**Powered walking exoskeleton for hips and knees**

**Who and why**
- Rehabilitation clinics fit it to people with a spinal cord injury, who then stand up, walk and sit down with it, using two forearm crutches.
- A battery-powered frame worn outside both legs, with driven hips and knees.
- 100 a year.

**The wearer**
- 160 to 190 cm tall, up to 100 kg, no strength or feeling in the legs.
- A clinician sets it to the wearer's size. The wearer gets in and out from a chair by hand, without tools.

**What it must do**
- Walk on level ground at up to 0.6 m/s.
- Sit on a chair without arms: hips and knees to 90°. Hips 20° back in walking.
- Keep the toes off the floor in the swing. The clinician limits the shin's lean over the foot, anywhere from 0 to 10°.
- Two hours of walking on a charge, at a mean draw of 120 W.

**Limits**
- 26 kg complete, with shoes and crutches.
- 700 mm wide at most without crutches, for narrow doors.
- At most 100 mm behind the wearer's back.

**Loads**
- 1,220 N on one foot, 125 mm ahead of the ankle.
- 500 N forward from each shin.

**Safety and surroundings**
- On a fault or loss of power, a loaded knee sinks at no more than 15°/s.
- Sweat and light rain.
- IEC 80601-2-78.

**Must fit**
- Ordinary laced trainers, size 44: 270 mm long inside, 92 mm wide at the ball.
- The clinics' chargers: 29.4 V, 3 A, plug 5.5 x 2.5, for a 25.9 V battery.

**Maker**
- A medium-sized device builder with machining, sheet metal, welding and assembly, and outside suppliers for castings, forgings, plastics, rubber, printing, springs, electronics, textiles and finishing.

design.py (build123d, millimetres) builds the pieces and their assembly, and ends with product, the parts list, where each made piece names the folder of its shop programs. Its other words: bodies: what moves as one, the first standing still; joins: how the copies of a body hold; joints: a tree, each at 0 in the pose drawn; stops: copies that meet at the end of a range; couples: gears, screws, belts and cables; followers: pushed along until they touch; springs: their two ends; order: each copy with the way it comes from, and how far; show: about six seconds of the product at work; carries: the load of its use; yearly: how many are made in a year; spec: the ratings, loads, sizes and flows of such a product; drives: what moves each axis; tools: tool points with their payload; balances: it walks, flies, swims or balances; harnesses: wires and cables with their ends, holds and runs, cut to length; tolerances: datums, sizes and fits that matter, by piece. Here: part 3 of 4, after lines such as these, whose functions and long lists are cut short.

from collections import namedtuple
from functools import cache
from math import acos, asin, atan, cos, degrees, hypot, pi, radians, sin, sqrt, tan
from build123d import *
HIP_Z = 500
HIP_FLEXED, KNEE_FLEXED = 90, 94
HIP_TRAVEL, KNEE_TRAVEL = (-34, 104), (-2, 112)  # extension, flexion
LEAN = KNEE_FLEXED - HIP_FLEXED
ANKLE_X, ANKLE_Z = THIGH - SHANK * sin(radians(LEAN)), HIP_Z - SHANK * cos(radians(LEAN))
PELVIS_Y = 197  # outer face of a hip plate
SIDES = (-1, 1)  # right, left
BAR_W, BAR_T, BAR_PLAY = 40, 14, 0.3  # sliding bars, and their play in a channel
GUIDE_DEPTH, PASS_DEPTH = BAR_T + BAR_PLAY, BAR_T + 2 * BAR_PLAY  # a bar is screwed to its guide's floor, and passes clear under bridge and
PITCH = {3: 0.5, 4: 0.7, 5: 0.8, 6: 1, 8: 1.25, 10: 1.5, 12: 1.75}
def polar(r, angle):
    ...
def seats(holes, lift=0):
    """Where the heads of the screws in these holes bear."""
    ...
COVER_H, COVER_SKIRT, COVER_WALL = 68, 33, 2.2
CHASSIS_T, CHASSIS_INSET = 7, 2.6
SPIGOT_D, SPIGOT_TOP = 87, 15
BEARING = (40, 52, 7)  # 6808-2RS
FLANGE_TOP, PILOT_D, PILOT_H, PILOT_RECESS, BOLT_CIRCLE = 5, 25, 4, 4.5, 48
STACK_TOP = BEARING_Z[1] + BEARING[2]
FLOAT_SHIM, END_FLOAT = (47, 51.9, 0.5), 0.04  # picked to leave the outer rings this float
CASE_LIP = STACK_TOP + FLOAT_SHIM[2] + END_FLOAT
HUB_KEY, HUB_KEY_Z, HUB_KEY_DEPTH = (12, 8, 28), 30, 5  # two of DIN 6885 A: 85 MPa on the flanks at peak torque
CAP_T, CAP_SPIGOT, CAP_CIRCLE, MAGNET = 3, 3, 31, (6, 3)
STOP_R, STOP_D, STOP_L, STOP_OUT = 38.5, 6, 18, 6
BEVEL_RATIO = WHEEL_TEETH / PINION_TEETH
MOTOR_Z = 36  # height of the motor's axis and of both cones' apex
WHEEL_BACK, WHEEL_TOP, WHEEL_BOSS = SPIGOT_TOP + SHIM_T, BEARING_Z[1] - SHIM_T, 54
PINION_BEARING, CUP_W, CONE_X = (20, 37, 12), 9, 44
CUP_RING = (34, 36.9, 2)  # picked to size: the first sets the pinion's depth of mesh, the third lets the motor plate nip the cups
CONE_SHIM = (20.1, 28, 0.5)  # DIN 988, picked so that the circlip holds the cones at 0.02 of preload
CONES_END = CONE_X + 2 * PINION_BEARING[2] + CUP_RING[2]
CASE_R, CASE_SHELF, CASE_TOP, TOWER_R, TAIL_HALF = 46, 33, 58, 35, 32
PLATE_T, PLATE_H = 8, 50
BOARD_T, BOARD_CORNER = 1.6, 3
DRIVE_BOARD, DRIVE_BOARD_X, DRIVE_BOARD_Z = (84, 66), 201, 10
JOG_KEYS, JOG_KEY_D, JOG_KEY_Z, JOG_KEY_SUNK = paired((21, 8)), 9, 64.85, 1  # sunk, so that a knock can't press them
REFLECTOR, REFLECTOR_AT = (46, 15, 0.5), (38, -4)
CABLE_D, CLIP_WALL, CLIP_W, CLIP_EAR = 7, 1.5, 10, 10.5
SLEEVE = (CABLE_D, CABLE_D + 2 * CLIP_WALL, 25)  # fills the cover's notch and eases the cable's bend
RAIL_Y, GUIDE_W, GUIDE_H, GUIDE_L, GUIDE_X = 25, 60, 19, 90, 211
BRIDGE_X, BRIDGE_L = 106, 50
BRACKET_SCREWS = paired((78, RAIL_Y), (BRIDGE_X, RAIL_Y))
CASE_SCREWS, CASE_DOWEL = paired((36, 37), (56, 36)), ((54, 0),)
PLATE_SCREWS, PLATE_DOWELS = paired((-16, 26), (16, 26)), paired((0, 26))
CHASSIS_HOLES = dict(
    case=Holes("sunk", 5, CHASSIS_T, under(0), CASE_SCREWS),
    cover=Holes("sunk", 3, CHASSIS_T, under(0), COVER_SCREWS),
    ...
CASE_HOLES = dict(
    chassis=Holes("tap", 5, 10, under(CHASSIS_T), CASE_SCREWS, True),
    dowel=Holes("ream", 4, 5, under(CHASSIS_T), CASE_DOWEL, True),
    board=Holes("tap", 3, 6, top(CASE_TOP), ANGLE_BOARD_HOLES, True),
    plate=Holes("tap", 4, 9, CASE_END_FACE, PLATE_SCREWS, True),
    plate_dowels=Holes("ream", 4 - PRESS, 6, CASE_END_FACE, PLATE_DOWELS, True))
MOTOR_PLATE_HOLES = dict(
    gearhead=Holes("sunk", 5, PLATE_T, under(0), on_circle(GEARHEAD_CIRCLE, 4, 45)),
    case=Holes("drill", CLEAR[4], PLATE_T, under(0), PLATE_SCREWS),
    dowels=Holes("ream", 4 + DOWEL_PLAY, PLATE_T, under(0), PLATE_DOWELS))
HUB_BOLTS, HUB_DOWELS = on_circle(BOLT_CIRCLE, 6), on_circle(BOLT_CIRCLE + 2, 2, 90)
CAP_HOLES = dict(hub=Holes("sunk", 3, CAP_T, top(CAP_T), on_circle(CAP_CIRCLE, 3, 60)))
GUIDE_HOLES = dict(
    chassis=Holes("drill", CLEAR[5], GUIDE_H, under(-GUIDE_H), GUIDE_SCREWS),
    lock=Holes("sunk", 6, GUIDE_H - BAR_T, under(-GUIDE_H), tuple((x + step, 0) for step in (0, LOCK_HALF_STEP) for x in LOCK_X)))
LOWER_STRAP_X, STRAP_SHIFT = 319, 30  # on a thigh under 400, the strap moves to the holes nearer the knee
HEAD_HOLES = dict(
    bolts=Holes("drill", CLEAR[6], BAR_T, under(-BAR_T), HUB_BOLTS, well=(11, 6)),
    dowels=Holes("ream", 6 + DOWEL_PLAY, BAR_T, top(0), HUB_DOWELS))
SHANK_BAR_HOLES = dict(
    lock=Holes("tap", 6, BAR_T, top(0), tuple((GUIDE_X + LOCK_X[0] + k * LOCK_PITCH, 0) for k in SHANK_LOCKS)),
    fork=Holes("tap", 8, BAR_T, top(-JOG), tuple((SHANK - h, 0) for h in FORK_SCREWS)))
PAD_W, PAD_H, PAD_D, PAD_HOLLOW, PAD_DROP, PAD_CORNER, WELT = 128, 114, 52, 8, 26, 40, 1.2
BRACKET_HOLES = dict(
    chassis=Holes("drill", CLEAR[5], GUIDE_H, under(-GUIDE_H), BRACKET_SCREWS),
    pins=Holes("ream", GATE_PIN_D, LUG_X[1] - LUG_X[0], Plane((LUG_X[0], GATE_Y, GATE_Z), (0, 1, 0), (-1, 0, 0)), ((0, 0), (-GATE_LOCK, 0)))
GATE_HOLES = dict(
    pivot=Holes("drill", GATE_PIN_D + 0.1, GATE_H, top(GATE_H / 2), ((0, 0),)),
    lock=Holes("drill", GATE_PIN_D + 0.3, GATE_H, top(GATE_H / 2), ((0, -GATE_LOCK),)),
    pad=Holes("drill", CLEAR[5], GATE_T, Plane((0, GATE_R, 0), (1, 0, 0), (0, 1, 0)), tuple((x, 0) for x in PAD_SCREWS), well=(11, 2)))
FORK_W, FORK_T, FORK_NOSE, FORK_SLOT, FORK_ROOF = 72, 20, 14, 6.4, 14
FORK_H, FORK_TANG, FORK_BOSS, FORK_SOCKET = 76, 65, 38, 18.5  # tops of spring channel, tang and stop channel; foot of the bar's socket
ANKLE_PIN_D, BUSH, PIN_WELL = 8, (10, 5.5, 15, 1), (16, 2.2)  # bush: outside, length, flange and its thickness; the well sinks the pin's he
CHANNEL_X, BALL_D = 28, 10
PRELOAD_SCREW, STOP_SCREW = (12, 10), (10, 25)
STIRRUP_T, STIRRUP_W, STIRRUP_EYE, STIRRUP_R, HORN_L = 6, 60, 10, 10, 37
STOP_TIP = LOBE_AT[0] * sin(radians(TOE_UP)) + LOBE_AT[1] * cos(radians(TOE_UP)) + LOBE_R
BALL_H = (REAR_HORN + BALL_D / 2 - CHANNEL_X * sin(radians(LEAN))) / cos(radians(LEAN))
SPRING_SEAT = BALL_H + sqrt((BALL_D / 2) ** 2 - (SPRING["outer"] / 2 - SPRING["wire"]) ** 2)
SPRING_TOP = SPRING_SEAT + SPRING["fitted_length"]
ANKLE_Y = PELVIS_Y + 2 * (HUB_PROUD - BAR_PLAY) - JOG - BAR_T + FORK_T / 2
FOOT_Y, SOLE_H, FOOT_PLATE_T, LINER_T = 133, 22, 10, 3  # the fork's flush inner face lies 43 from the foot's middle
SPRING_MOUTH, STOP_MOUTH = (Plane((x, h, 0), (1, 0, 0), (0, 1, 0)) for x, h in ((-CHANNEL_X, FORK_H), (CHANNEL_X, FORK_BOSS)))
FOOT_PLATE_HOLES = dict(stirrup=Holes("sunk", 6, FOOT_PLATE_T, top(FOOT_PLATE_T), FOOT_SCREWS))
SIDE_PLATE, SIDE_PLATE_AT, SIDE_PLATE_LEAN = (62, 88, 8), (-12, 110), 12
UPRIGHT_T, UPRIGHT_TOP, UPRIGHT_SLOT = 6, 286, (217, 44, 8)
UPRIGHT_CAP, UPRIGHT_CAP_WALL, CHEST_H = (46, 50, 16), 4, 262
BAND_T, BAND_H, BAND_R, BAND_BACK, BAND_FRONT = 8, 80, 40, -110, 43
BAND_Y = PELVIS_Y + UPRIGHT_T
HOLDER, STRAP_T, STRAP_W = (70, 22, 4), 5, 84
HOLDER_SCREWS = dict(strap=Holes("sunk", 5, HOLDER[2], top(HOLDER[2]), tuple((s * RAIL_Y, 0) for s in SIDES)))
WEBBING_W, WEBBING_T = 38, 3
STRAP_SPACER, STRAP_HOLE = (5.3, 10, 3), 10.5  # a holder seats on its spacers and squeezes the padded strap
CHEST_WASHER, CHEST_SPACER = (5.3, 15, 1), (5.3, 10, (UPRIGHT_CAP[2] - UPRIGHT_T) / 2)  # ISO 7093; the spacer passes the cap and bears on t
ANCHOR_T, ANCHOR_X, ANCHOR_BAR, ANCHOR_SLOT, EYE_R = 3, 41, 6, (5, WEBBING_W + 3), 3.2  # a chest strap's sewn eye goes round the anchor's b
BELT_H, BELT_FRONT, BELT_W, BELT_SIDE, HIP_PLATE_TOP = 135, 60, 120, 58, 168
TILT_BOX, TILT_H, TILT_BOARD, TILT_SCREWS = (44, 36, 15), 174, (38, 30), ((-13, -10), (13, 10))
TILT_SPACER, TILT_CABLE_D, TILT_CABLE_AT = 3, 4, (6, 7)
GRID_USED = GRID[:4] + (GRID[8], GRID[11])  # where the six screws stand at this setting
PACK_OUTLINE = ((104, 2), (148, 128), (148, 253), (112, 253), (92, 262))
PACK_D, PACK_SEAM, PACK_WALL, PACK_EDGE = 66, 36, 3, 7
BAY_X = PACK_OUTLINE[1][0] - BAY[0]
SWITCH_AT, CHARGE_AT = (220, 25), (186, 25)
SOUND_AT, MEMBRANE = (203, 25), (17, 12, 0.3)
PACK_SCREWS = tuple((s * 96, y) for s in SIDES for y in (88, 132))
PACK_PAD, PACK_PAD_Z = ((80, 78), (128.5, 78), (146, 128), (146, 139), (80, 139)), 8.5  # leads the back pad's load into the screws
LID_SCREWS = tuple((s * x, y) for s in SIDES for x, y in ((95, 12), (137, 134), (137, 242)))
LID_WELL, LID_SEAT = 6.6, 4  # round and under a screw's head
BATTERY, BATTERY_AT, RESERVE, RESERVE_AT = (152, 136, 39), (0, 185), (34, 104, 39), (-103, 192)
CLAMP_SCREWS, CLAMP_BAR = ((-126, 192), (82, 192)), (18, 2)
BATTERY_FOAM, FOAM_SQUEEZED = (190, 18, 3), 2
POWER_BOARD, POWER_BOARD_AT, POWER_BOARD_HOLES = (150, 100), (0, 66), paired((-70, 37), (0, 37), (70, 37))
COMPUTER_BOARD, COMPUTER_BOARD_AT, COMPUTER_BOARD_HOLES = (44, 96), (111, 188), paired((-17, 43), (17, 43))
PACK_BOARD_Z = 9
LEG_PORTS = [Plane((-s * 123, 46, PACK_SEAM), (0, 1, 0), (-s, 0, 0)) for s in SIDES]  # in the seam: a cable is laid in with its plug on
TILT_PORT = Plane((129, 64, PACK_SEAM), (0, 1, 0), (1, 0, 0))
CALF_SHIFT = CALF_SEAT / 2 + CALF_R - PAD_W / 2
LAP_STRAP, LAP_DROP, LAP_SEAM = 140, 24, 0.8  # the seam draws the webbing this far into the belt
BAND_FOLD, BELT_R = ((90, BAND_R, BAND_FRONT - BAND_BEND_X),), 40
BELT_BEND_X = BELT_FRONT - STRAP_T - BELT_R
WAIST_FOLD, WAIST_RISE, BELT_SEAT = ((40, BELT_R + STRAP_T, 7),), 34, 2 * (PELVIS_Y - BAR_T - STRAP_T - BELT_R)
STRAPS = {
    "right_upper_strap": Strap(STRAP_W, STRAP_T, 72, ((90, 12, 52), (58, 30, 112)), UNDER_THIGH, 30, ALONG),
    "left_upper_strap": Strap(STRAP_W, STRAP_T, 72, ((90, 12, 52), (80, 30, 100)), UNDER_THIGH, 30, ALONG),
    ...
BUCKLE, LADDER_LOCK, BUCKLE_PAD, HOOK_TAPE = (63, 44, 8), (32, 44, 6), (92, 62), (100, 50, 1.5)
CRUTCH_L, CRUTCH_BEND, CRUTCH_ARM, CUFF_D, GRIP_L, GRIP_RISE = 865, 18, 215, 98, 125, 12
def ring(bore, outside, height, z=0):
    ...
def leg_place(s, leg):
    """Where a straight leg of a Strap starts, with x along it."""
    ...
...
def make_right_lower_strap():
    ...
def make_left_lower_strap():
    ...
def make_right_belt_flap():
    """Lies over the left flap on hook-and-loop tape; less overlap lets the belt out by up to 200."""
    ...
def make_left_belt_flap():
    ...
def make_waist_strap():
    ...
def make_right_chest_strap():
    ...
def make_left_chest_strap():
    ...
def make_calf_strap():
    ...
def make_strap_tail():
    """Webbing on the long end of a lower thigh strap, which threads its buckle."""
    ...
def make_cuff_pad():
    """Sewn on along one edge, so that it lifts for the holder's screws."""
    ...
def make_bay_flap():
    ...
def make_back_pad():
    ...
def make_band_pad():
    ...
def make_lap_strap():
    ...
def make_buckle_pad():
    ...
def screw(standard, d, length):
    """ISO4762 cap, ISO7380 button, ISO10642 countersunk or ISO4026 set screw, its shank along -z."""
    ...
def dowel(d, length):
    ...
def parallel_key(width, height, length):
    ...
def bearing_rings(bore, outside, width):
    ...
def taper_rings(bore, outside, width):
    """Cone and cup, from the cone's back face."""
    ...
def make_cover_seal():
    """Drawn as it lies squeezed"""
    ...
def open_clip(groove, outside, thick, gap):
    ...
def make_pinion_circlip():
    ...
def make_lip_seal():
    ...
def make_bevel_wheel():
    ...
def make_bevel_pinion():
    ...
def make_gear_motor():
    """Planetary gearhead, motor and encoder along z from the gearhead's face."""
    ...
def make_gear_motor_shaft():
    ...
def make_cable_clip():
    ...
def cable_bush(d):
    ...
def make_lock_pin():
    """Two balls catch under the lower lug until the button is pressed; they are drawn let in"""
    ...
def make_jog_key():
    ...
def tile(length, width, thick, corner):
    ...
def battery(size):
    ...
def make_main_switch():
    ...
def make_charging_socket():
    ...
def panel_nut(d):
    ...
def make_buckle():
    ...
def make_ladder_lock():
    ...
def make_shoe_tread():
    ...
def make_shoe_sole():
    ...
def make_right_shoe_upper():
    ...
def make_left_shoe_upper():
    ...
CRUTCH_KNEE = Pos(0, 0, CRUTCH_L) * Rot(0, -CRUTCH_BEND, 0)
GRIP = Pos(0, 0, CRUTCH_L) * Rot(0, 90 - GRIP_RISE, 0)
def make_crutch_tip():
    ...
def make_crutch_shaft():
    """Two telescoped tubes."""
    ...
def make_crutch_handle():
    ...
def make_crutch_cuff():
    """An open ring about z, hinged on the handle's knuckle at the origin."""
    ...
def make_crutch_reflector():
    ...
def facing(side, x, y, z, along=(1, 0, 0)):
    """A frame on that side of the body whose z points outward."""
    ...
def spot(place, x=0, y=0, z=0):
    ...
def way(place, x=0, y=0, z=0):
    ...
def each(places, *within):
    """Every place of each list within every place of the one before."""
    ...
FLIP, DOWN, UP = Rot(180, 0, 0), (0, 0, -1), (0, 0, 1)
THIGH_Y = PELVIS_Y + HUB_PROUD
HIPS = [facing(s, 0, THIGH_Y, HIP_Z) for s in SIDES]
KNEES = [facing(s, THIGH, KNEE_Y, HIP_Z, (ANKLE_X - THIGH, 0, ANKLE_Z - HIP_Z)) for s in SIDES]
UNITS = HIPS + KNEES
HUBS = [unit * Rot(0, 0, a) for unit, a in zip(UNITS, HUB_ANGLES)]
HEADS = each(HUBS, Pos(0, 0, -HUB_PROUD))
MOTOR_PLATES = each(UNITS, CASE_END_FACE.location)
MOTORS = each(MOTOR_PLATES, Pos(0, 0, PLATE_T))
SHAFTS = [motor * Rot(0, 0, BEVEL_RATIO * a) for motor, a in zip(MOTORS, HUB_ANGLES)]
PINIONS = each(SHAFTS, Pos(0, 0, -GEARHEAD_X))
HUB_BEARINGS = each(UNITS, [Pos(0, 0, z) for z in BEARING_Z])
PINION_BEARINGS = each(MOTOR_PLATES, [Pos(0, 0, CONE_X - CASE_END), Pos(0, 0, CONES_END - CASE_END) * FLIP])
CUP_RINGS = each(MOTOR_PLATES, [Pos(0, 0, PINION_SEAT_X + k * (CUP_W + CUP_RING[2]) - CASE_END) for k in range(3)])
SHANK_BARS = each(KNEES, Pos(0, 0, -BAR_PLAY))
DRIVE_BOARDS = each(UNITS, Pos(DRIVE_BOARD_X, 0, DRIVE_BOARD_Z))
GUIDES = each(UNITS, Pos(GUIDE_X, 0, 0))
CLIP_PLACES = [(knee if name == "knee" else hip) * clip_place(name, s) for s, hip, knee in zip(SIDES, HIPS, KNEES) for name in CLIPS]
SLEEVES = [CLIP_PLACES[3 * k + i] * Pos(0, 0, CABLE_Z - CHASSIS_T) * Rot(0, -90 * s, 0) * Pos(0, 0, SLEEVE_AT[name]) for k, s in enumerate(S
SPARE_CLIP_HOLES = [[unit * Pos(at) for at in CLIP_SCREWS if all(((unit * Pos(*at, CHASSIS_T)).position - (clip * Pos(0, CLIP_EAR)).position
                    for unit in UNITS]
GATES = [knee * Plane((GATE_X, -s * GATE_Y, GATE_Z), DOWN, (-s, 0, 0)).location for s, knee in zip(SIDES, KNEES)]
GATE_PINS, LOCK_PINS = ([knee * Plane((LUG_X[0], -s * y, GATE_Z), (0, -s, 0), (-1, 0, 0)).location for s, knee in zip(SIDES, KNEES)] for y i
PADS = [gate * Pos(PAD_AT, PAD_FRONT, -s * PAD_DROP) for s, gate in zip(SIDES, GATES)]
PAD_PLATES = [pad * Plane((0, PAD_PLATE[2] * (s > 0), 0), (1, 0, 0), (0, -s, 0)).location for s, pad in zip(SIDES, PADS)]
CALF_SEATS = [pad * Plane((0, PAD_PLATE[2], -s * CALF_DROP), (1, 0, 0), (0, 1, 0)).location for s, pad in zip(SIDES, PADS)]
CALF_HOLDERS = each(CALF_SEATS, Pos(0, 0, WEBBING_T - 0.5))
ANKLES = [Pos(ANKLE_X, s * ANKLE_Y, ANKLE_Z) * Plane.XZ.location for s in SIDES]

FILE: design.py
FORKS = each(ANKLES, Rot(0, 0, -LEAN))
SPRING_LINES = each(FORKS, SPRING_MOUTH.offset(-FORK_H).location)
ANKLE_BUSHES = [fork * face * Pos(0, 0, FORK_T / 2 - PIN_WELL[1] * (side == s)) for s, fork in zip(SIDES, FORKS) for side, face in ((1, Location()), (-1, FLIP))]
ANKLE_PINS = [facing(s, ANKLE_X, ANKLE_Y - FORK_T / 2 + PIN_WELL[1] - BUSH[3], ANKLE_Z, UP) * FLIP for s in SIDES]
FEET = [Pos(ANKLE_X, s * FOOT_Y, 0) for s in SIDES]
FOOT_PLATES = each(FEET, Pos(0, 0, SOLE_H))
UPRIGHTS = [Pos(0, s * (PELVIS_Y + UPRIGHT_T / 2), HIP_Z) * Plane.XZ.location for s in SIDES]
SIDE_PLATES = [facing(s, 0, BAND_Y + BAND_T, HIP_Z) for s in SIDES]
BACK = Plane((BAND_BACK, 0, HIP_Z + SIDE_PLATE_AT[1]), (0, 1, 0), (1, 0, 0)).location
PACK = Plane((BAND_BACK, 0, HIP_Z), (0, -1, 0), (-1, 0, 0)).location
SWITCH, CHARGER = (PACK * Plane((BAY_X, *at), (0, 1, 0), (1, 0, 0)).location for at in (SWITCH_AT, CHARGE_AT))
TILT = facing(-1, 0, BAND_Y, HIP_Z + TILT_H)
UPPER_STRAPS = [facing(s, BRIDGE_X, THIGH_Y - GUIDE_H - STRAP_T, HIP_Z, UP) for s in SIDES]
LOWER_STRAPS = [facing(s, LOWER_STRAP_X, THIGH_Y - GUIDE_DEPTH - STRAP_T, HIP_Z, UP) for s in SIDES]
BELT = Plane((BELT_FRONT, 0, HIP_Z + BELT_H), (0, -1, 0), (-1, 0, 0)).location
BELT_ENDS = [facing(s, SIDE_PLATE_AT[0], PELVIS_Y - BAR_T - STRAP_T, HIP_Z + BELT_H, UP) for s in SIDES]
HOLDER_SEATS = UPPER_STRAPS + each(LOWER_STRAPS, Rot(0, 0, 90)) + BELT_ENDS
HOLDERS = each(HOLDER_SEATS, Pos(0, 0, STRAP_T - STRAP_SPACER[2]), FLIP)
HOLDER_HOLES = each(HOLDERS, [Pos(s * RAIL_Y, 0, 0) for s in SIDES])


def long_end(name, back):
    """A place on the last fold of a thigh strap, so far from its tip."""
    folds = STRAPS[name].behind
    return leg_place(STRAPS[name], -len(folds)) * Pos(folds[-1][2] - back, 0, 0)


HOOK_TAPES = [at * long_end(name, HOOK_TAPE[0] / 2 + 8) * FLIP for at, name in zip(UPPER_STRAPS, ("right_upper_strap", "left_upper_strap"))]
STRAP_TAILS = [at * long_end(name, STRAPS["strap_tail"].seat / 2) * face
               for at, name, face in zip(LOWER_STRAPS, ("right_lower_strap", "left_lower_strap"), (Pos(0, 0, STRAP_T), FLIP))]
ANCHORS = [facing(s, 0, BAND_Y + CHEST_SPACER[2], HIP_Z + CHEST_H) * Rot(0, 0, s * droop) for s, droop in zip(SIDES, (18, 26))]
CHEST_STRAPS = [anchor * Pos(ANCHOR_X, 0, ANCHOR_T / 2) * Rot(0, swing, 0) * Pos(STRAPS[name].seat / 2, 0, lift)
                for anchor, (name, swing, lift) in zip(ANCHORS, (("right_chest_strap", 8, EYE_R), ("left_chest_strap", 85, -EYE_R - WEBBING_T)))]
LAP_STRAPS = [Pos(BELT_BEND_X - setback, s * BELT_SEAT / 2, HIP_Z + 108) * Rot(0, 0, -s * heading) * facing(s, 0, BELT_R + STRAP_T - LAP_SEAM, 0) * Rot(0, 0, s * LAP_DROP)
              for s, setback, heading in zip(SIDES, (0, STRAP_T), (22, 30))]
BUCKLE_PADS = [CHEST_STRAPS[0] * Pos(-40, 0, WEBBING_T), CHEST_STRAPS[1] * Pos(6, 0, -STRAP_T), LAP_STRAPS[0] * Rot(0, 0, LAP_DROP / 2) * Pos(48, 0, WEBBING_T)]
BUCKLES = [CHEST_STRAPS[0] * Pos(39, 0, WEBBING_T), CHEST_STRAPS[1] * Pos(31, 0, WEBBING_T),
           LOWER_STRAPS[0] * leg_place(STRAPS["right_lower_strap"], 1) * Pos(18, 0, STRAP_T),
           LOWER_STRAPS[1] * leg_place(STRAPS["left_lower_strap"], 1) * Pos(36, 0, 0) * FLIP,
           *each(CALF_SEATS, Pos(PAD_W / 2 + 6, 0, WEBBING_T)), LAP_STRAPS[1] * Pos(90, 0, WEBBING_T)]
WAIST_LOCK = Pos(BELT_BEND_X - STRAP_T, BELT_SEAT / 2, HIP_Z + BELT_H + WAIST_RISE) * Rot(0, 0, -54) * facing(1, 0, BELT_R + STRAP_T - LAP_SEAM, 0)
CRUTCH_POSES = (((469, -128), (-0.41, 0.035), 156, 50), ((444, 148), (-0.49, -0.16), -17, 20))
CRUTCHES = []
for tip, lean, heading, _ in CRUTCH_POSES:
    shaft, grip = Vector(*lean, 1).normalized(), Vector(polar(1, heading))
    heel = SOLE_H + FOOT_PLATE_T + LINER_T + 15 * hypot(shaft.X, shaft.Y)
    CRUTCHES.append(Plane((*tip, heel), grip - shaft * grip.dot(shaft), shaft).location)
CUFFS = [crutch * CRUTCH_KNEE * Pos(0, 0, CRUTCH_ARM) * Rot(0, -pose[3], 0) for crutch, pose in zip(CRUTCHES, CRUTCH_POSES)]


def copies(piece, places, *within):
    return [place * piece for place in each(places, *within)]


if __name__ == "__main__":
    hub_inner, hub_outer = bearing_rings(*BEARING)
    pinion_inner, pinion_outer = taper_rings(*PINION_BEARING)
    assembly = Compound(children=[
        BACK * make_pelvic_band(),  # Pelvic band-1
        HEADS[0] * make_right_hip_plate(),  # Right hip plate-1
        HEADS[1] * make_left_hip_plate(),  # Left hip plate-1
        SIDE_PLATES[0] * make_right_side_plate(),  # Right side plate-1
        SIDE_PLATES[1] * make_left_side_plate(),  # Left side plate-1
        *copies(screw("ISO7380", 6, 30), [at * Pos(x, -s * h, SIDE_PLATE[2] - 3) for s, at in zip(SIDES, SIDE_PLATES) for x, h in GRID_USED]),  # Band screw
        *copies(make_upright(), UPRIGHTS, Pos(0, 0, -UPRIGHT_T / 2)),  # Upright
        *copies(make_upright_cap(), UPRIGHTS, Pos(0, UPRIGHT_TOP, 0)),  # Upright cap
        TILT * make_tilt_box(),  # Tilt box-1
        TILT * Pos(0, 0, TILT_SPACER) * make_tilt_board(),  # Tilt board-1
        *copies(ring(3.2, 6, TILT_SPACER), [TILT * Pos(at) for at in TILT_SCREWS]),  # Tilt spacer
        *copies(screw("ISO7380", 3, 20), [TILT * Pos(*at, TILT_BOX[2]) for at in TILT_SCREWS]),  # Tilt screw

        PACK * make_pack_base(),  # Pack base-1
        PACK * make_pack_lid(),  # Pack lid-1
        *copies(screw("ISO7380", 5, 16), [PACK * Pos(*at, PACK_PAD_Z) for at in PACK_SCREWS]),  # Pack screw
        *copies(ring(3, 4, 4, -4), [PACK * Pos(at) for at in PACK_INSERTS]),  # Pack insert
        *copies(screw("ISO4762", 3, 8), [PACK * Pos(*at, PACK_SEAM + LID_SEAT) for at in LID_SCREWS]),  # Lid screw
        PACK * Pos(*BATTERY_AT, PACK_WALL) * battery(BATTERY),  # Main battery-1
        PACK * Pos(*RESERVE_AT, PACK_WALL) * battery(RESERVE),  # Reserve battery-1
        PACK * Pos(0, 0, CLAMP_Z) * make_battery_clamp(),  # Battery clamp-1
        PACK * Pos((CLAMP_SCREWS[0][0] + CLAMP_SCREWS[1][0]) / 2, CLAMP_SCREWS[0][1], CLAMP_Z - BATTERY_FOAM[2]) * tile(*BATTERY_FOAM, 1),  # Battery foam-1
        *copies(screw("ISO7380", 3, 6), [PACK * Pos(*at, CLAMP_Z + CLAMP_BAR[1]) for at in CLAMP_SCREWS]),  # Battery screw
        PACK * Pos(*POWER_BOARD_AT, PACK_BOARD_Z) * make_power_board(),  # Power board-1
        PACK * Pos(*COMPUTER_BOARD_AT, PACK_BOARD_Z) * make_computer_board(),  # Computer board-1
        *copies(screw("ISO7380", 3, 6), [PACK * Pos(*at, PACK_BOARD_Z + BOARD_T) for at in PACK_BOARD_SCREWS]),  # Pack board screw
        SWITCH * make_main_switch(),  # Main switch-1
        SWITCH * Pos(0, 0, -PACK_WALL) * panel_nut(7),  # Switch nut-1
        CHARGER * make_charging_socket(),  # Charging socket-1
        CHARGER * Pos(0, 0, -PACK_WALL) * panel_nut(8),  # Socket nut-1
        PACK * Plane((BAY_X - PACK_WALL, *SOUND_AT), (0, 1, 0), (-1, 0, 0)).location * tile(*MEMBRANE, 2),  # Sound membrane-1
        *copies(cable_bush(CABLE_D), [PACK * port.location for port in LEG_PORTS]),  # Cable bush
        PACK * TILT_PORT.location * cable_bush(TILT_CABLE_D),  # Tilt cable bush-1
        PACK * Plane((PACK_OUTLINE[1][0], 166, 42), (0, -1, 0), (1, 0, 0)).location * make_bay_flap(),  # Bay flap-1
        BACK * Pos(0, 107, 0) * make_back_pad(),  # Back pad-1
        BACK * Pos(0, 0, BAND_T) * make_band_pad(),  # Band pad-1

        *copies(make_drive_chassis(), UNITS),  # Drive chassis
        *copies(make_lip_seal(), UNITS),  # Lip seal
        *copies(make_cover_seal(), UNITS),  # Cover seal
        *copies(screw("ISO4026", 4, 6), sum(SPARE_CLIP_HOLES, []), FLIP),  # Small blanking screw
        *copies(screw("ISO4026", 5, 6), HIPS, [Pos(at) for at in BRACKET_SCREWS[:2]], FLIP),  # Large blanking screw
        *copies(dowel(STOP_D, STOP_L), UNITS, Pos(STOP_R, 0, -STOP_OUT)),  # Stop pin
        *copies(hub_outer, HUB_BEARINGS),  # Hub bearing outer ring
        *copies(hub_inner, HUB_BEARINGS),  # Hub bearing inner ring
        *copies(make_output_hub(), HUBS),  # Output hub
        *copies(make_wheel_shim(), HUBS, [Pos(0, 0, z) for z in (SPIGOT_TOP, WHEEL_TOP)]),  # Wheel shim
        *copies(parallel_key(*HUB_KEY), HUBS, [seat.location for seat in KEY_SEATS]),  # Hub key
        *copies(make_bevel_wheel(), HUBS, Pos(0, 0, MOTOR_Z) * FLIP),  # Bevel wheel
        *copies(ring(*FLOAT_SHIM), UNITS, Pos(0, 0, CASE_LIP - FLOAT_SHIM[2])),  # Float shim
        *copies(make_hub_cap(), HUBS, Pos(0, 0, STACK_TOP)),  # Hub cap
        *copies(screw("ISO10642", 3, 8), HUBS, seats(CAP_HOLES["hub"], STACK_TOP)),  # Cap screw
        *copies(ring(0, *MAGNET), HUBS, Pos(0, 0, STACK_TOP + CAP_T - MAGNET[1])),  # Sensor magnet

        *copies(dowel(6, 16), HUBS, [Pos(*at, FLANGE_TOP - 16) for at in HUB_DOWELS]),  # Hub dowel
        *copies(screw("ISO4762", 6, 14), HEADS, seats(HEAD_HOLES["bolts"])),  # Hub screw
        *copies(make_gear_case(), UNITS),  # Gear case
        *copies(dowel(4, 10), UNITS, Pos(*CASE_DOWEL[0], 1)),  # Case dowel
        *copies(screw("ISO10642", 5, 16), UNITS, seats(CHASSIS_HOLES["case"])),  # Case screw
        *copies(make_bevel_pinion(), PINIONS),  # Bevel pinion
        *copies(pinion_outer, PINION_BEARINGS),  # Pinion bearing outer ring
        *copies(pinion_inner, PINION_BEARINGS),  # Pinion bearing inner ring
        *copies(ring(*CUP_RING), CUP_RINGS),  # Cup ring
        *copies(ring(*CONE_SHIM), PINIONS, Pos(0, 0, CONES_END)),  # Cone shim
        *copies(make_pinion_circlip(), PINIONS, Pos(0, 0, CONES_END + CONE_SHIM[2])),  # Pinion circlip
        *copies(make_motor_plate(), MOTOR_PLATES),  # Motor plate
        *copies(dowel(4, 12), MOTOR_PLATES, [Pos(*at, -5) for at in PLATE_DOWELS]),  # Plate dowel
        *copies(screw("ISO4762", 4, 16), UNITS, seats(CASE_HOLES["plate"], PLATE_T)),  # Plate screw
        *copies(make_gear_motor(), MOTORS),  # Gear motor
        *copies(make_gear_motor_shaft(), SHAFTS),  # Gear motor shaft
        *copies(screw("ISO10642", 5, 16), MOTOR_PLATES, seats(MOTOR_PLATE_HOLES["gearhead"])),  # Gearhead screw
        *copies(make_drive_board(), DRIVE_BOARDS),  # Drive board
        *copies(tile(56, 30, DRIVE_BOARD_Z - CHASSIS_T, 2), UNITS, Pos(DRIVE_BOARD_X + 8, 0, CHASSIS_T)),  # Thermal pad
        *copies(screw("ISO7380", 3, 8), UNITS, seats(CHASSIS_HOLES["board"], BOARD_T)),  # Drive board screw
        *copies(make_hip_angle_board(), HIPS, Pos(0, 0, CASE_TOP)),  # Hip angle board
        *copies(make_knee_angle_board(), KNEES, Pos(0, 0, CASE_TOP)),  # Knee angle board
        *copies(screw("ISO7380", 3, 6), UNITS, seats(CASE_HOLES["board"], BOARD_T)),  # Angle board screw
        *copies(make_cable_clip(), CLIP_PLACES),  # Cable clip
        *copies(screw("ISO7380", 4, 10), CLIP_PLACES, Pos(0, CLIP_EAR, 2 * CLIP_WALL)),  # Clip screw
        *copies(ring(*SLEEVE), SLEEVES),  # Cable sleeve
        HIPS[0] * make_right_thigh_cover(),  # Right thigh cover-1
        HIPS[1] * make_left_thigh_cover(),  # Left thigh cover-1
        KNEES[0] * make_right_shank_cover(),  # Right shank cover-1
        KNEES[1] * make_left_shank_cover(),  # Left shank cover-1
        *copies(ring(3, 4, 4, -4), UNITS, seats(CHASSIS_HOLES["cover"], -CHASSIS_T)),  # Cover insert
        *copies(screw("ISO10642", 3, 12), UNITS, seats(CHASSIS_HOLES["cover"])),  # Cover screw
        *copies(make_jog_key(), HIPS, [Pos(*at, JOG_KEY_Z) for at in JOG_KEYS]),  # Jog key
        *copies(tile(*REFLECTOR, 4), [knee * Pos(REFLECTOR_AT[0], -s * REFLECTOR_AT[1], COVER_H) for s, knee in zip(SIDES, KNEES)]),  # Reflector
        *copies(make_bar_guide(), GUIDES),  # Bar guide
        *copies(screw("ISO7380", 5, 25), GUIDES, seats(GUIDE_HOLES["chassis"])),  # Guide screw
        *copies(screw("ISO10642", 6, 16), GUIDES, seats(GUIDE_HOLES["lock"])[:2]),  # Length screw

        HEADS[2] * make_right_thigh_link(),  # Right thigh link-1
        HEADS[3] * make_left_thigh_link(),  # Left thigh link-1
        *copies(make_shank_bar(), SHANK_BARS),  # Shank bar
        KNEES[0] * make_right_knee_bracket(),  # Right knee bracket-1
        KNEES[1] * make_left_knee_bracket(),  # Left knee bracket-1
        *copies(screw("ISO7380", 5, 25), KNEES, seats(BRACKET_HOLES["chassis"])),  # Bracket screw
        *copies(make_knee_gate(), GATES),  # Knee gate
        *copies(make_gate_pin(), GATE_PINS),  # Gate pin
        *copies(open_clip(5, 11, 0.7, 4.1), GATE_PINS, Pos(0, 0, -GATE_PIN[1] - 0.7) * Rot(0, 0, 180)),  # Gate clip
        *copies(make_lock_pin(), LOCK_PINS),  # Lock pin
        *copies(make_pad_plate(), PAD_PLATES),  # Pad plate
        *copies(screw("ISO7380", 5, 16), GATES, seats(GATE_HOLES["pad"])),  # Pad screw
        *copies(make_knee_pad(), PADS),  # Knee pad

        FORKS[0] * make_right_ankle_fork(),  # Right ankle fork-1
        FORKS[1] * make_left_ankle_fork(),  # Left ankle fork-1
        *copies(screw("ISO7380", 8, 20), SHANK_BARS, seats(SHANK_BAR_HOLES["fork"], FORK_T - BAR_T)),  # Fork screw
        *copies(ring(ANKLE_PIN_D + 0.04, BUSH[0], BUSH[1], BUSH[3] - BUSH[1]) + ring(BUSH[0], BUSH[2], BUSH[3]), ANKLE_BUSHES),  # Ankle bush
        *copies(make_ankle_pin(), ANKLE_PINS),  # Ankle pin
        *copies(open_clip(6, 12, 0.7, 5.3), ANKLE_PINS, Pos(0, 0, -ANKLE_PIN[1] - 0.7)),  # Ankle clip
        *copies(Sphere(BALL_D / 2), SPRING_LINES, Pos(0, 0, BALL_H)),  # Ankle ball
        *copies(make_ankle_spring(), SPRING_LINES, Pos(0, 0, SPRING_SEAT)),  # Ankle spring
        *copies(screw("ISO4026", *PRELOAD_SCREW), SPRING_LINES, Pos(0, 0, SPRING_TOP + PRELOAD_SCREW[1])),  # Preload screw
        *copies(screw("ISO4026", *STOP_SCREW), FORKS, STOP_MOUTH.offset(STOP_TIP + STOP_SCREW[1] - FORK_BOSS).location),  # Stop screw
        ANKLES[0] * Pos(0, 0, -STIRRUP_T / 2) * make_right_stirrup(),  # Right stirrup-1
        ANKLES[1] * Pos(0, 0, -STIRRUP_T / 2) * make_left_stirrup(),  # Left stirrup-1
        *copies(make_foot_plate(), FOOT_PLATES),  # Foot plate
        *copies(screw("ISO10642", 6, 16), FOOT_PLATES, seats(FOOT_PLATE_HOLES["stirrup"])),  # Foot screw
        *copies(make_liner(), FOOT_PLATES, Pos(0, 0, FOOT_PLATE_T)),  # Liner
        *copies(make_shoe_tread(), FEET),  # Shoe tread
        *copies(make_shoe_sole(), FEET),  # Shoe sole
        FEET[0] * make_right_shoe_upper(),  # Right shoe upper-1
        FEET[1] * make_left_shoe_upper(),  # Left shoe upper-1

        *copies(make_strap_bridge(), HIPS, Pos(BRIDGE_X, 0, 0)),  # Strap bridge
        *copies(make_strap_holder(), HOLDERS + CALF_HOLDERS),  # Strap holder
        *copies(ring(*STRAP_SPACER), HOLDER_HOLES, Pos(0, 0, -STRAP_SPACER[2])),  # Strap spacer
        *copies(screw("ISO10642", 5, 35), HOLDER_HOLES[:4], Pos(0, 0, HOLDER[2])),  # Bridge screw
        *copies(screw("ISO10642", 5, 16), HOLDER_HOLES[4:], Pos(0, 0, HOLDER[2])),  # Holder screw
        *copies(screw("ISO10642", 5, 12), CALF_HOLDERS, seats(HOLDER_SCREWS["strap"])),  # Calf screw
        *copies(make_cuff_pad(), HOLDER_SEATS, FLIP),  # Cuff pad
        UPPER_STRAPS[0] * make_right_upper_strap(),  # Right upper strap-1
        UPPER_STRAPS[1] * make_left_upper_strap(),  # Left upper strap-1
        LOWER_STRAPS[0] * make_right_lower_strap(),  # Right lower strap-1
        LOWER_STRAPS[1] * make_left_lower_strap(),  # Left lower strap-1
        *copies(tile(*HOOK_TAPE, 5), HOOK_TAPES),  # Hook tape
        *copies(make_strap_tail(), STRAP_TAILS),  # Strap tail
        *copies(make_calf_strap(), CALF_SEATS, Pos(CALF_SHIFT, 0, 0)),  # Calf strap
        BELT * make_right_belt_flap(),  # Right belt flap-1
        BELT * Pos(0, 0, STRAP_T) * make_left_belt_flap(),  # Left belt flap-1
        BELT * Pos(0, WAIST_RISE, -WEBBING_T) * make_waist_strap(),  # Waist strap-1
        *copies(make_lap_strap(), LAP_STRAPS, Pos(LAP_STRAP / 2, 0, 0)),  # Lap strap
        CHEST_STRAPS[0] * make_right_chest_strap(),  # Right chest strap-1
        CHEST_STRAPS[1] * make_left_chest_strap(),  # Left chest strap-1
        *copies(ring(*CHEST_SPACER), ANCHORS, Pos(0, 0, -CHEST_SPACER[2])),  # Chest spacer
        *copies(make_chest_anchor(), ANCHORS),  # Chest anchor
        *copies(ring(*CHEST_WASHER), ANCHORS, Pos(0, 0, ANCHOR_T)),  # Chest washer
        *copies(screw("ISO7380", 5, 16), ANCHORS, Pos(0, 0, ANCHOR_T + CHEST_WASHER[2])),  # Chest screw
        *copies(make_buckle_pad(), BUCKLE_PADS),  # Buckle pad
        *copies(make_buckle(), BUCKLES),  # Buckle
        WAIST_LOCK * make_ladder_lock(),  # Ladder lock-1

        *copies(make_crutch_tip(), CRUTCHES),  # Crutch tip
        *copies(make_crutch_shaft(), CRUTCHES),  # Crutch shaft
        *copies(make_crutch_handle(), CRUTCHES),  # Crutch handle
        *copies(make_crutch_cuff(), CUFFS),  # Crutch cuff
        *copies(make_crutch_reflector(), CRUTCHES, GRIP, [Pos(0, 0, GRIP_L), FLIP * Pos(0, 0, 19)]),  # Crutch reflector
    ])


# ================================================================ product
def made(material, finish, *names):
    return {name: {"folder": name.lower().replace(" ", "_"), "material": material, "finish": finish} for name in names}


def bought(name, material, finish, grams, **more):
    return {"bought": name, "material": material, "finish": finish, "grams": grams, **more}


def thread(male, d, pitch, z0, z1, at=(0, 0)):
    return {"male": male, "d": d, "pitch": pitch, "from": [*at, z0], "to": [*at, z1]}


GEAR_MOTOR = "DC motor 40 mm, 24 V 150 W, with 100:1 planetary gearbox 52 mm, splined shaft and 500-line encoder"
BEVEL_SET = "spiral bevel gear set, module 2, 14 and 42 teeth, case-hardened and lapped"
HUB_BEARING, PINION_BEARING_NAME = "sealed thin section ball bearing 6808-2RS, 40 x 52 x 7", "taper roller bearing 32904, 20 x 37 x 12"
SHOE, CRUTCH = "laced sneaker, size 44", "forearm crutch with hinged cuff"
SWITCH_NAME, SOCKET_NAME = "latching push switch M7, 30 V 1 A", "DC barrel socket 5.5 x 2.5, M8, 30 V 5 A"
# Threads in metal take medium thread-locker, which also seals the through holes; the ankles' preload and stop screws have a nylon patch.
BLACK_SCREWS = {
    "Band screw": "ISO7380 M6x30", "Tilt screw": "ISO7380 M3x20", "Pack screw": "ISO7380 M5x16", "Lid screw": "ISO4762 M3x8", "Battery screw": "ISO7380 M3x6",
    "Pack board screw": "ISO7380 M3x6", "Cap screw": "ISO10642 M3x8", "Hub screw": "ISO4762 M6x14", "Case screw": "ISO10642 M5x16", "Plate screw": "ISO4762 M4x16",
    "Gearhead screw": "ISO10642 M5x16", "Drive board screw": "ISO7380 M3x8", "Angle board screw": "ISO7380 M3x6", "Clip screw": "ISO7380 M4x10",
    "Cover screw": "ISO10642 M3x12", "Guide screw": "ISO7380 M5x25", "Length screw": "ISO10642 M6x16", "Bracket screw": "ISO7380 M5x25", "Pad screw": "ISO7380 M5x16",
    "Fork screw": "ISO7380 M8x20", "Preload screw": "ISO4026 M12x10", "Stop screw": "ISO4026 M10x25", "Foot screw": "ISO10642 M6x16", "Bridge screw": "ISO10642 M5x35",
    "Holder screw": "ISO10642 M5x16", "Calf screw": "ISO10642 M5x12", "Chest screw": "ISO7380 M5x16", "Small blanking screw": "ISO4026 M4x6", "Large blanking screw": "ISO4026 M5x6"}
STANDARD = {"Pack insert": "INSERT M3x4", "Cover insert": "INSERT M3x4", "Hub dowel": "ISO2338 6x16", "Case dowel": "ISO2338 4x10", "Plate dowel": "ISO2338 4x12",
            "Sensor magnet": "MAGNET 6x3", "Ankle ball": "BALL 10", "Gate clip": "DIN6799 5", "Ankle clip": "DIN6799 6"}  # the magnet is magnetised across its diameter
PIECES = {
    **made("aluminium 7075-T6", "#17181a anodised", "Drive chassis", "Gear case", "Motor plate", "Bar guide", "Strap bridge", "Right thigh link", "Left thigh link",
           "Right hip plate", "Left hip plate", "Right side plate", "Left side plate", "Upright", "Right knee bracket", "Left knee bracket", "Knee gate",
           "Right ankle fork", "Left ankle fork"),
    **made("aluminium 6061-T6", "#17181a anodised", "Pelvic band", "Shank bar", "Strap holder", "Pad plate", "Battery clamp"),
    **made("aluminium 7075-T6", "aluminium", "Hub cap"),
    **made("alloy steel 42CrMo4", "steel", "Output hub"),
    **made("alloy steel 42CrMo4", "black paint", "Right stirrup", "Left stirrup"),
    **made("stainless steel 304", "stainless steel", "Wheel shim"),
    **made("stainless steel 304", "black paint", "Chest anchor"),
    **made("stainless steel 303", "stainless steel", "Gate pin"),
    **made("stainless steel 17-4PH", "stainless steel", "Ankle pin"),  # from bar that is sold aged, H1025
    **made("spring steel", "blackened steel", "Ankle spring"),
    **made("PC-ABS V0", "#1b1b1d plastic", "Right thigh cover", "Left thigh cover", "Right shank cover", "Left shank cover"),
    **made("PA12", "#1b1b1d paint", "Pack base", "Pack lid", "Upright cap", "Tilt box"),
    **made("FR4", "green", "Drive board", "Hip angle board", "Knee angle board", "Power board", "Computer board", "Tilt board"),
    **made("aluminium 7075-T6", "#17181a anodised", "Foot plate"),
    **made("fabric", "black fabric", "Left upper strap", "Right lower strap", "Left lower strap", "Right belt flap", "Left belt flap", "Waist strap", "Lap strap",
           "Right chest strap", "Left chest strap", "Calf strap", "Strap tail", "Cuff pad", "Buckle pad", "Bay flap", "Band pad"),
    **made("fabric", "#77787a fabric", "Right upper strap", "Back pad"),
    **made("foam", "black rubber", "Knee pad"),
    **made("foam", "#b9b2a4 rubber", "Liner"),
    **{name: {"bought": size, "finish": "blackened steel"} for name, size in BLACK_SCREWS.items()},
    **{name: {"bought": size} for name, size in STANDARD.items()},
    "Gear motor": bought(GEAR_MOTOR, "steel", "steel", 1250, threads=[thread(False, 5, PITCH[5], 0, 10, at) for at in MOTOR_PLATE_HOLES["gearhead"].points]),
    "Gear motor shaft": bought(GEAR_MOTOR, "steel", "ground steel", 30),
    "Bevel wheel": bought(BEVEL_SET, "case-hardening steel 16MnCr5", "steel", 375),
    "Bevel pinion": bought(BEVEL_SET, "case-hardening steel 16MnCr5", "steel", 98),
    "Hub bearing outer ring": bought(HUB_BEARING, "bearing steel", "ground steel", 18),
    "Hub bearing inner ring": bought(HUB_BEARING, "bearing steel", "ground steel", 15),
    "Pinion bearing outer ring": bought(PINION_BEARING_NAME, "bearing steel", "ground steel", 20),
    "Pinion bearing inner ring": bought(PINION_BEARING_NAME, "bearing steel", "ground steel", 36),
    "Pinion circlip": bought("shaft circlip DIN 471 20 x 1.2, groove 19 x 1.3", "spring steel", "blackened steel", 1.3),
    "Hub key": bought("parallel key DIN6885 A 12 x 8 x 28, steel C45", "steel C45", "steel", 19),
    "Cup ring": bought("ground spacer ring 34 x 37 x 2, in steps of 0.02", "steel", "ground steel", 2.5),
    "Cone shim": bought("shim ring DIN 988 20 x 28 x 0.5, ground to suit", "steel", "steel", 1.2),
    "Float shim": bought("bearing shim ring 47 x 52 x 0.5, in steps of 0.05", "steel", "steel", 1.5),
    "Cover seal": bought("O-ring 220 x 2, NBR 50 Shore", "rubber NBR", "black rubber", 2.7),
    "Cable sleeve": bought("rubber cable sleeve 7 x 10 x 25", "rubber CR", "black rubber", 1.4),
    "Sound membrane": bought("self-adhesive acoustic vent membrane 17 x 12", "fabric", "black fabric", 0.1),
    "Hook tape": bought("sew-on hook tape 50 wide, 100 long", "fabric", "black fabric", 2),
    "Chest spacer": bought("steel round spacer M5 x 5, plain, outside 10", "steel", "blackened steel", 2.2),
    "Stop pin": bought("hardened dowel pin ISO 8734 6 x 18", "bearing steel", "ground steel", 4),
    "Lip seal": bought("rotary lip seal 60 x 68 x 4, NBR", "rubber NBR", "black rubber", 6),
    "Thermal pad": bought("self-adhesive thermal gap pad 56 x 30 x 3", "silicone", "grey rubber", 12),
    "Cable clip": bought("rubber-lined steel P-clip DIN 3016, 6 mm, 10 wide, M4", "steel", "black rubber", 4),  # its lining is drawn squeezed round the 7 mm jacket
    "Cable bush": bought("split strain relief grommet for 7 mm cable, hole 11", "TPU", "black rubber", 2),
    "Tilt cable bush": bought("split strain relief grommet for 4 mm cable, hole 8", "TPU", "black rubber", 1),
    "Battery foam": bought("self-adhesive foam tape 18 x 3", "foam", "black rubber", 1.5),
    "Strap spacer": bought("aluminium round spacer M5 x 3, plain, outside 10", "aluminium", "aluminium", 0.5),
    "Chest washer": bought("large washer ISO7093 M5, 15 x 1", "steel", "blackened steel", 1.2),
    "Jog key": bought("rubber key cap 9 mm", "rubber NBR", "dark grey rubber", 0.5),
    "Reflector": bought("self-adhesive reflector 46 x 15", "PVC", "#d8d8d0 plastic", 0.5),
    "Ankle bush": bought("flanged composite bush 8 x 10 x 5.5, flange 15", "bronze", "bronze", 2),
    "Lock pin": bought("ball lock pin 6 x 30, T-handle, stainless, 16 kN double shear", "stainless steel", "blackened steel", 25),
    "Tilt spacer": bought("nylon spacer 3.2 x 6 x 3", "PA6", "white plastic", 0.1),
    "Main battery": bought("lithium-ion battery 7S4P, 25.9 V 12 Ah, 40 A, with protection board and thermistor", "PVC", "blue plastic", 1450),
    "Reserve battery": bought("hard-cased lithium battery 7S, 25.9 V 1.5 Ah, 40 A, with protection board and thermistor", "ABS", "blue plastic", 330),
    "Main switch": bought(SWITCH_NAME, "brass", "chrome", 5, threads=[thread(True, 7, 0.75, 0, -8)]),
    "Switch nut": bought("panel nut M7x0.75", "brass", "chrome", 1, threads=[thread(False, 7, 0.75, 0, -2)]),
    "Charging socket": bought(SOCKET_NAME, "brass", "black plastic", 5, threads=[thread(True, 8, 0.75, 0, -8)]),
    "Socket nut": bought("panel nut M8x0.75", "brass", "chrome", 1, threads=[thread(False, 8, 0.75, 0, -2)]),
    "Buckle": bought("strap buckle 38 mm, acetal", "acetal (POM)", "black plastic", 12),
    "Ladder lock": bought("ladder lock 38 mm, acetal", "acetal (POM)", "black plastic", 6),
    "Shoe tread": bought(SHOE, "rubber", "#d9d6cc rubber", 80),
    "Shoe sole": bought(SHOE, "foam", "black rubber", 150),
    "Right shoe upper": bought(SHOE, "fabric", "#222224 fabric", 170),
    "Left shoe upper": bought(SHOE, "fabric", "#222224 fabric", 170),
    "Crutch tip": bought(CRUTCH, "rubber", "black rubber", 35),
    "Crutch shaft": bought(CRUTCH, "aluminium", "black paint", 250),
    "Crutch handle": bought(CRUTCH, "PP", "black plastic", 260),
    "Crutch cuff": bought(CRUTCH, "PP", "black plastic", 50),
    "Crutch reflector": bought(CRUTCH, "acrylic", "#d0202a plastic", 1),
}


def of(k, *names):
    """The copies in the k-th set of each piece; (name, n) where a set has n of them."""
    sets = [name if isinstance(name, tuple) else (name, 1) for name in names]
    return [f"{name}-{k * n + i + 1}" for name, n in sets for i in range(n)]


def put(names, direction=None, travel=30):
    names = [names] if isinstance(names, str) else names
    return {"put": names, "from": list(direction), "travel": travel} if direction else {"put": names}


def group(name, steps, direction, travel):
    return [{"group": name, "steps": steps}, put("@" + name, direction, travel)]


HANDS = ("right", "left")
FORWARD, BACKWARD = (1, 0, 0), (-1, 0, 0)
bodies = {"pelvis": [], **{f"{hand} {link}": [] for hand in HANDS for link in ("thigh", "shank")}}
joins, joints, stops, couples, drives, followers, springs = [], [], [], [], [], [], []


def join(kind, names, to):
    joins.extend([name, to, kind] for name in names)


# ---- pelvic frame and pack
order = [put("Pelvic band-1")]
for k, (s, hand) in enumerate(zip(SIDES, HANDS)):
    order += [put(of(k, "Upright"), (0, -s, 0)), put(f"{hand.title()} hip plate-1", (0, -s, 0)), put(f"{hand.title()} side plate-1", (0, s, 0)),
              put(of(k, ("Band screw", 6)), (0, s, 0)), put(of(k, "Upright cap"), UP, 60)]
order += [put(of(0, ("Tilt spacer", 2)), (0, -1, 0)), put("Tilt board-1", (0, -1, 0))]
order += group("pack", [
    put("Pack base-1"), put(of(0, ("Pack insert", len(PACK_INSERTS))), BACKWARD, 50),
    put("Sound membrane-1", (0, 1, 0), 10), put(of(0, ("Cable bush", 2), "Tilt cable bush"), BACKWARD),
    put(["Power board-1", "Computer board-1"], BACKWARD, 50), put(of(0, ("Pack board screw", len(PACK_BOARD_SCREWS))), BACKWARD, 50),
    put(["Main switch-1", "Charging socket-1"], (0, -1, 0), 40), {"put": ["Switch nut-1", "Socket nut-1"], "path": [[0, 16, 0], [-40, 0, 0]]}], BACKWARD, 40)
order += [put(of(0, ("Pack screw", 4)), BACKWARD, 60), put(["Main battery-1", "Reserve battery-1"], BACKWARD, 60),
          *group("padded clamp", [put("Battery clamp-1"), put("Battery foam-1", FORWARD)], BACKWARD, 30), put(of(0, ("Battery screw", 2)), BACKWARD)]
join("press", of(0, ("Pack insert", len(PACK_INSERTS))), "Pack base-1")  # knurled and melted in
join("glue", ["Sound membrane-1"], "Pack base-1")
join("glue", ["Battery foam-1"], "Battery clamp-1")

# ---- the four drive units
MOTOR_TORQUE, MOTOR_PEAK, MOTOR_RPM, RATIO, EFFICIENCY = 0.18, 0.6, 7000, 100 * BEVEL_RATIO, 0.68
AXES = [f"{hand} {axis}" for axis in ("hip", "knee") for hand in HANDS]
ANGLE_BOARDS = [f"{joint} angle board-{k}" for joint in ("Hip", "Knee") for k in (1, 2)]
for k, (name, unit) in enumerate(zip(AXES, UNITS)):
    s, hand, hip = SIDES[k % 2], HANDS[k % 2], k < 2
    above, limb = ("pelvis", f"{hand} thigh") if hip else (f"{hand} thigh", f"{hand} shank")
    head = f"{hand.title()} {'hip plate' if hip else 'thigh link'}-1"
    bar = f"{hand.title()} thigh link-1" if hip else f"Shank bar-{k - 1}"
    out, inward, along = way(unit, z=1), way(unit, z=-1), way(unit, x=1)
    chassis, case, hub, pinion, wheel = of(k, "Drive chassis", "Gear case", "Output hub", "Bevel pinion", "Bevel wheel")
    hub_rings, pinion_rings = (list(zip(of(k, (f"{kind} bearing outer ring", 2)), of(k, (f"{kind} bearing inner ring", 2)))) for kind in ("Hub", "Pinion"))
    shims, keys, cup_rings = of(k, ("Wheel shim", 2)), of(k, ("Hub key", 2)), of(k, ("Cup ring", 3))
    before = sum(map(len, SPARE_CLIP_HOLES[:k]))
    blanks = [f"Small blanking screw-{before + i + 1}" for i in range(len(SPARE_CLIP_HOLES[k]))] + (of(k, ("Large blanking screw", 2)) if hip else [])
    bodies[above] += of(k, "Output hub", ("Wheel shim", 2), ("Hub key", 2), "Bevel wheel", "Hub cap", "Sensor magnet", ("Cap screw", 3), ("Hub dowel", 2),
                        ("Hub screw", 6), ("Hub bearing inner ring", 2))
    bodies[limb] += [bar, ANGLE_BOARDS[k], f"{limb.capitalize()} cover-1", *cup_rings, *blanks] + of(
        k, "Drive chassis", "Lip seal", "Cover seal", "Float shim", "Stop pin", "Gear case", "Case dowel", "Motor plate", "Gear motor", "Drive board", "Thermal pad", "Bar guide",
        ("Hub bearing outer ring", 2), ("Pinion bearing outer ring", 2), ("Case screw", 4), ("Plate dowel", 2), ("Plate screw", 4), ("Gearhead screw", 4),
        ("Drive board screw", 4), ("Angle board screw", 2), ("Cover insert", 6), ("Cover screw", 6), ("Guide screw", 6), ("Length screw", 2))
    bodies[f"{name} pinion"] = of(k, "Bevel pinion", "Pinion circlip", "Gear motor shaft", "Cone shim", ("Pinion bearing inner ring", 2))
    join("press", of(k, "Lip seal", "Stop pin", "Case dowel"), chassis)
    join("press", of(k, ("Plate dowel", 2)), case)
    join("press", of(k, ("Hub dowel", 2), ("Hub bearing inner ring", 2)), hub)
    join("press", of(k, ("Pinion bearing inner ring", 2)), pinion)
    join("snap", of(k, "Pinion circlip"), pinion)
    join("glue", of(k, "Sensor magnet"), f"Hub cap-{k + 1}")
    join("glue", of(k, "Thermal pad"), chassis)
    travel = [end - (HIP_FLEXED if hip else KNEE_FLEXED) for end in (HIP_TRAVEL if hip else KNEE_TRAVEL)]
    joints += [{"name": name, "type": "hinge", "on": above, "moves": limb, "at": spot(unit), "axis": [0, -1 if hip else 1, 0], "range": travel},
               {"name": f"{name} pinion", "type": "hinge", "on": limb, "moves": f"{name} pinion", "at": spot(MOTOR_PLATES[k]), "axis": along}]
    stops += [{"joint": name, "at": end, "between": [f"Stop pin-{k + 1}", head]} for end in travel]
    couples += [{"follows": f"{name} pinion", "drive": name, "ratio": BEVEL_RATIO * (s if hip else -s), "between": [pinion, wheel]}]
    drives += [{"joint": name, "by": of(k, "Gear motor", "Gear motor shaft"), "rated": round(MOTOR_TORQUE * RATIO * EFFICIENCY, 1),
                "peak": int(MOTOR_PEAK * RATIO * EFFICIENCY), "speed": MOTOR_RPM * 6 / RATIO}]
    order += group(f"{name} drive", [
        put(chassis), put(of(k, "Lip seal", "Stop pin"), inward), put(blanks, inward), {"put": of(k, "Cover seal"), "in_place": "wound"},
        put(of(k, "Case dowel", "Thermal pad"), out), put(list(hub_rings[0]), out),
        put(hub, inward, 70), put(of(k, ("Hub dowel", 2)), inward), put(shims[0], out, 50), *(put(key, way(HUBS[k], x=side)) for key, side in zip(keys, SIDES)),
        put(wheel, out, 50), put(shims[1], out), put(list(hub_rings[1]), out), put(of(k, "Hub cap"), out), put(of(k, "Sensor magnet", ("Cap screw", 3)), out),
        put(of(k, "Float shim"), out), put(case, out, 60), put(of(k, ("Case screw", 4)), inward), put(cup_rings[0], along),
        *group(f"{name} pinion set", [put(pinion), put(list(pinion_rings[0]), along), put(cup_rings[1], along), put(list(pinion_rings[1]), along),
                                      put(of(k, "Cone shim"), along), put(of(k, "Pinion circlip"), along)], along, 50),
        put(cup_rings[2], along), put(of(k, ("Plate dowel", 2)), along),
        *group(f"{name} motor set", [put(of(k, "Gear motor", "Gear motor shaft")),
                                     put(of(k, "Motor plate"), way(unit, x=-1), 40), put(of(k, ("Gearhead screw", 4)), way(unit, x=-1), 40)], along, 40),
        put(of(k, ("Plate screw", 4)), along), {"put": of(k, "Drive board"), "path": [way(unit, z=1.5), way(unit, x=100)]}, put(of(k, ("Drive board screw", 4)), out, 60),
        put(ANGLE_BOARDS[k], out), put(of(k, ("Angle board screw", 2)), out)], out, 40)
    order += [put(of(k, ("Hub screw", 6)), inward), put(bar, inward), put(of(k, "Bar guide"), inward), put(of(k, ("Guide screw", 6), ("Length screw", 2)), inward)]

# ---- cables are clipped in, then covers and lids go on
for k, (s, hand) in enumerate(zip(SIDES, HANDS)):
    order += [put(of(k, ("Cable sleeve", 3)), (0, s, 0), 70), put(of(3 * k, "Cable clip"), DOWN), put(of(k, ("Cable clip", 3))[1:], (0, s, 0), 70),
              put(of(k, ("Clip screw", 3)), (0, s, 0), 70)]
    for sleeve, link in zip(of(k, ("Cable sleeve", 3)), ("thigh", "thigh", "shank")):
        join("glue", [sleeve], f"{hand.title()} {link} cover-1")  # bedded in peelable sealant, which fills the notch's corners

for k, name in enumerate(AXES):
    s, cover = SIDES[k % 2], f"{HANDS[k % 2].title()} {'thigh' if k < 2 else 'shank'} cover-1"
    trim = put(of(k, ("Jog key", 2)), (0, -s, 0), 80) if k < 2 else put(of(k - 2, "Reflector"), (0, s, 0))
    order += group(f"{name} cover", [put(cover), put(of(k, ("Cover insert", 6)), (0, -s, 0)), trim], (0, s, 0), 80) + [put(of(k, ("Cover screw", 6)), (0, -s, 0))]
    join("press", of(k, ("Cover insert", 6)), cover)  # knurled and melted in
    join("glue", trim["put"], cover)
order += [put("Tilt box-1", (0, -1, 0)), put(of(0, ("Tilt screw", 2)), (0, -1, 0)), put("Pack lid-1", BACKWARD, 40), put(of(0, ("Lid screw", 6)), BACKWARD, 40)]
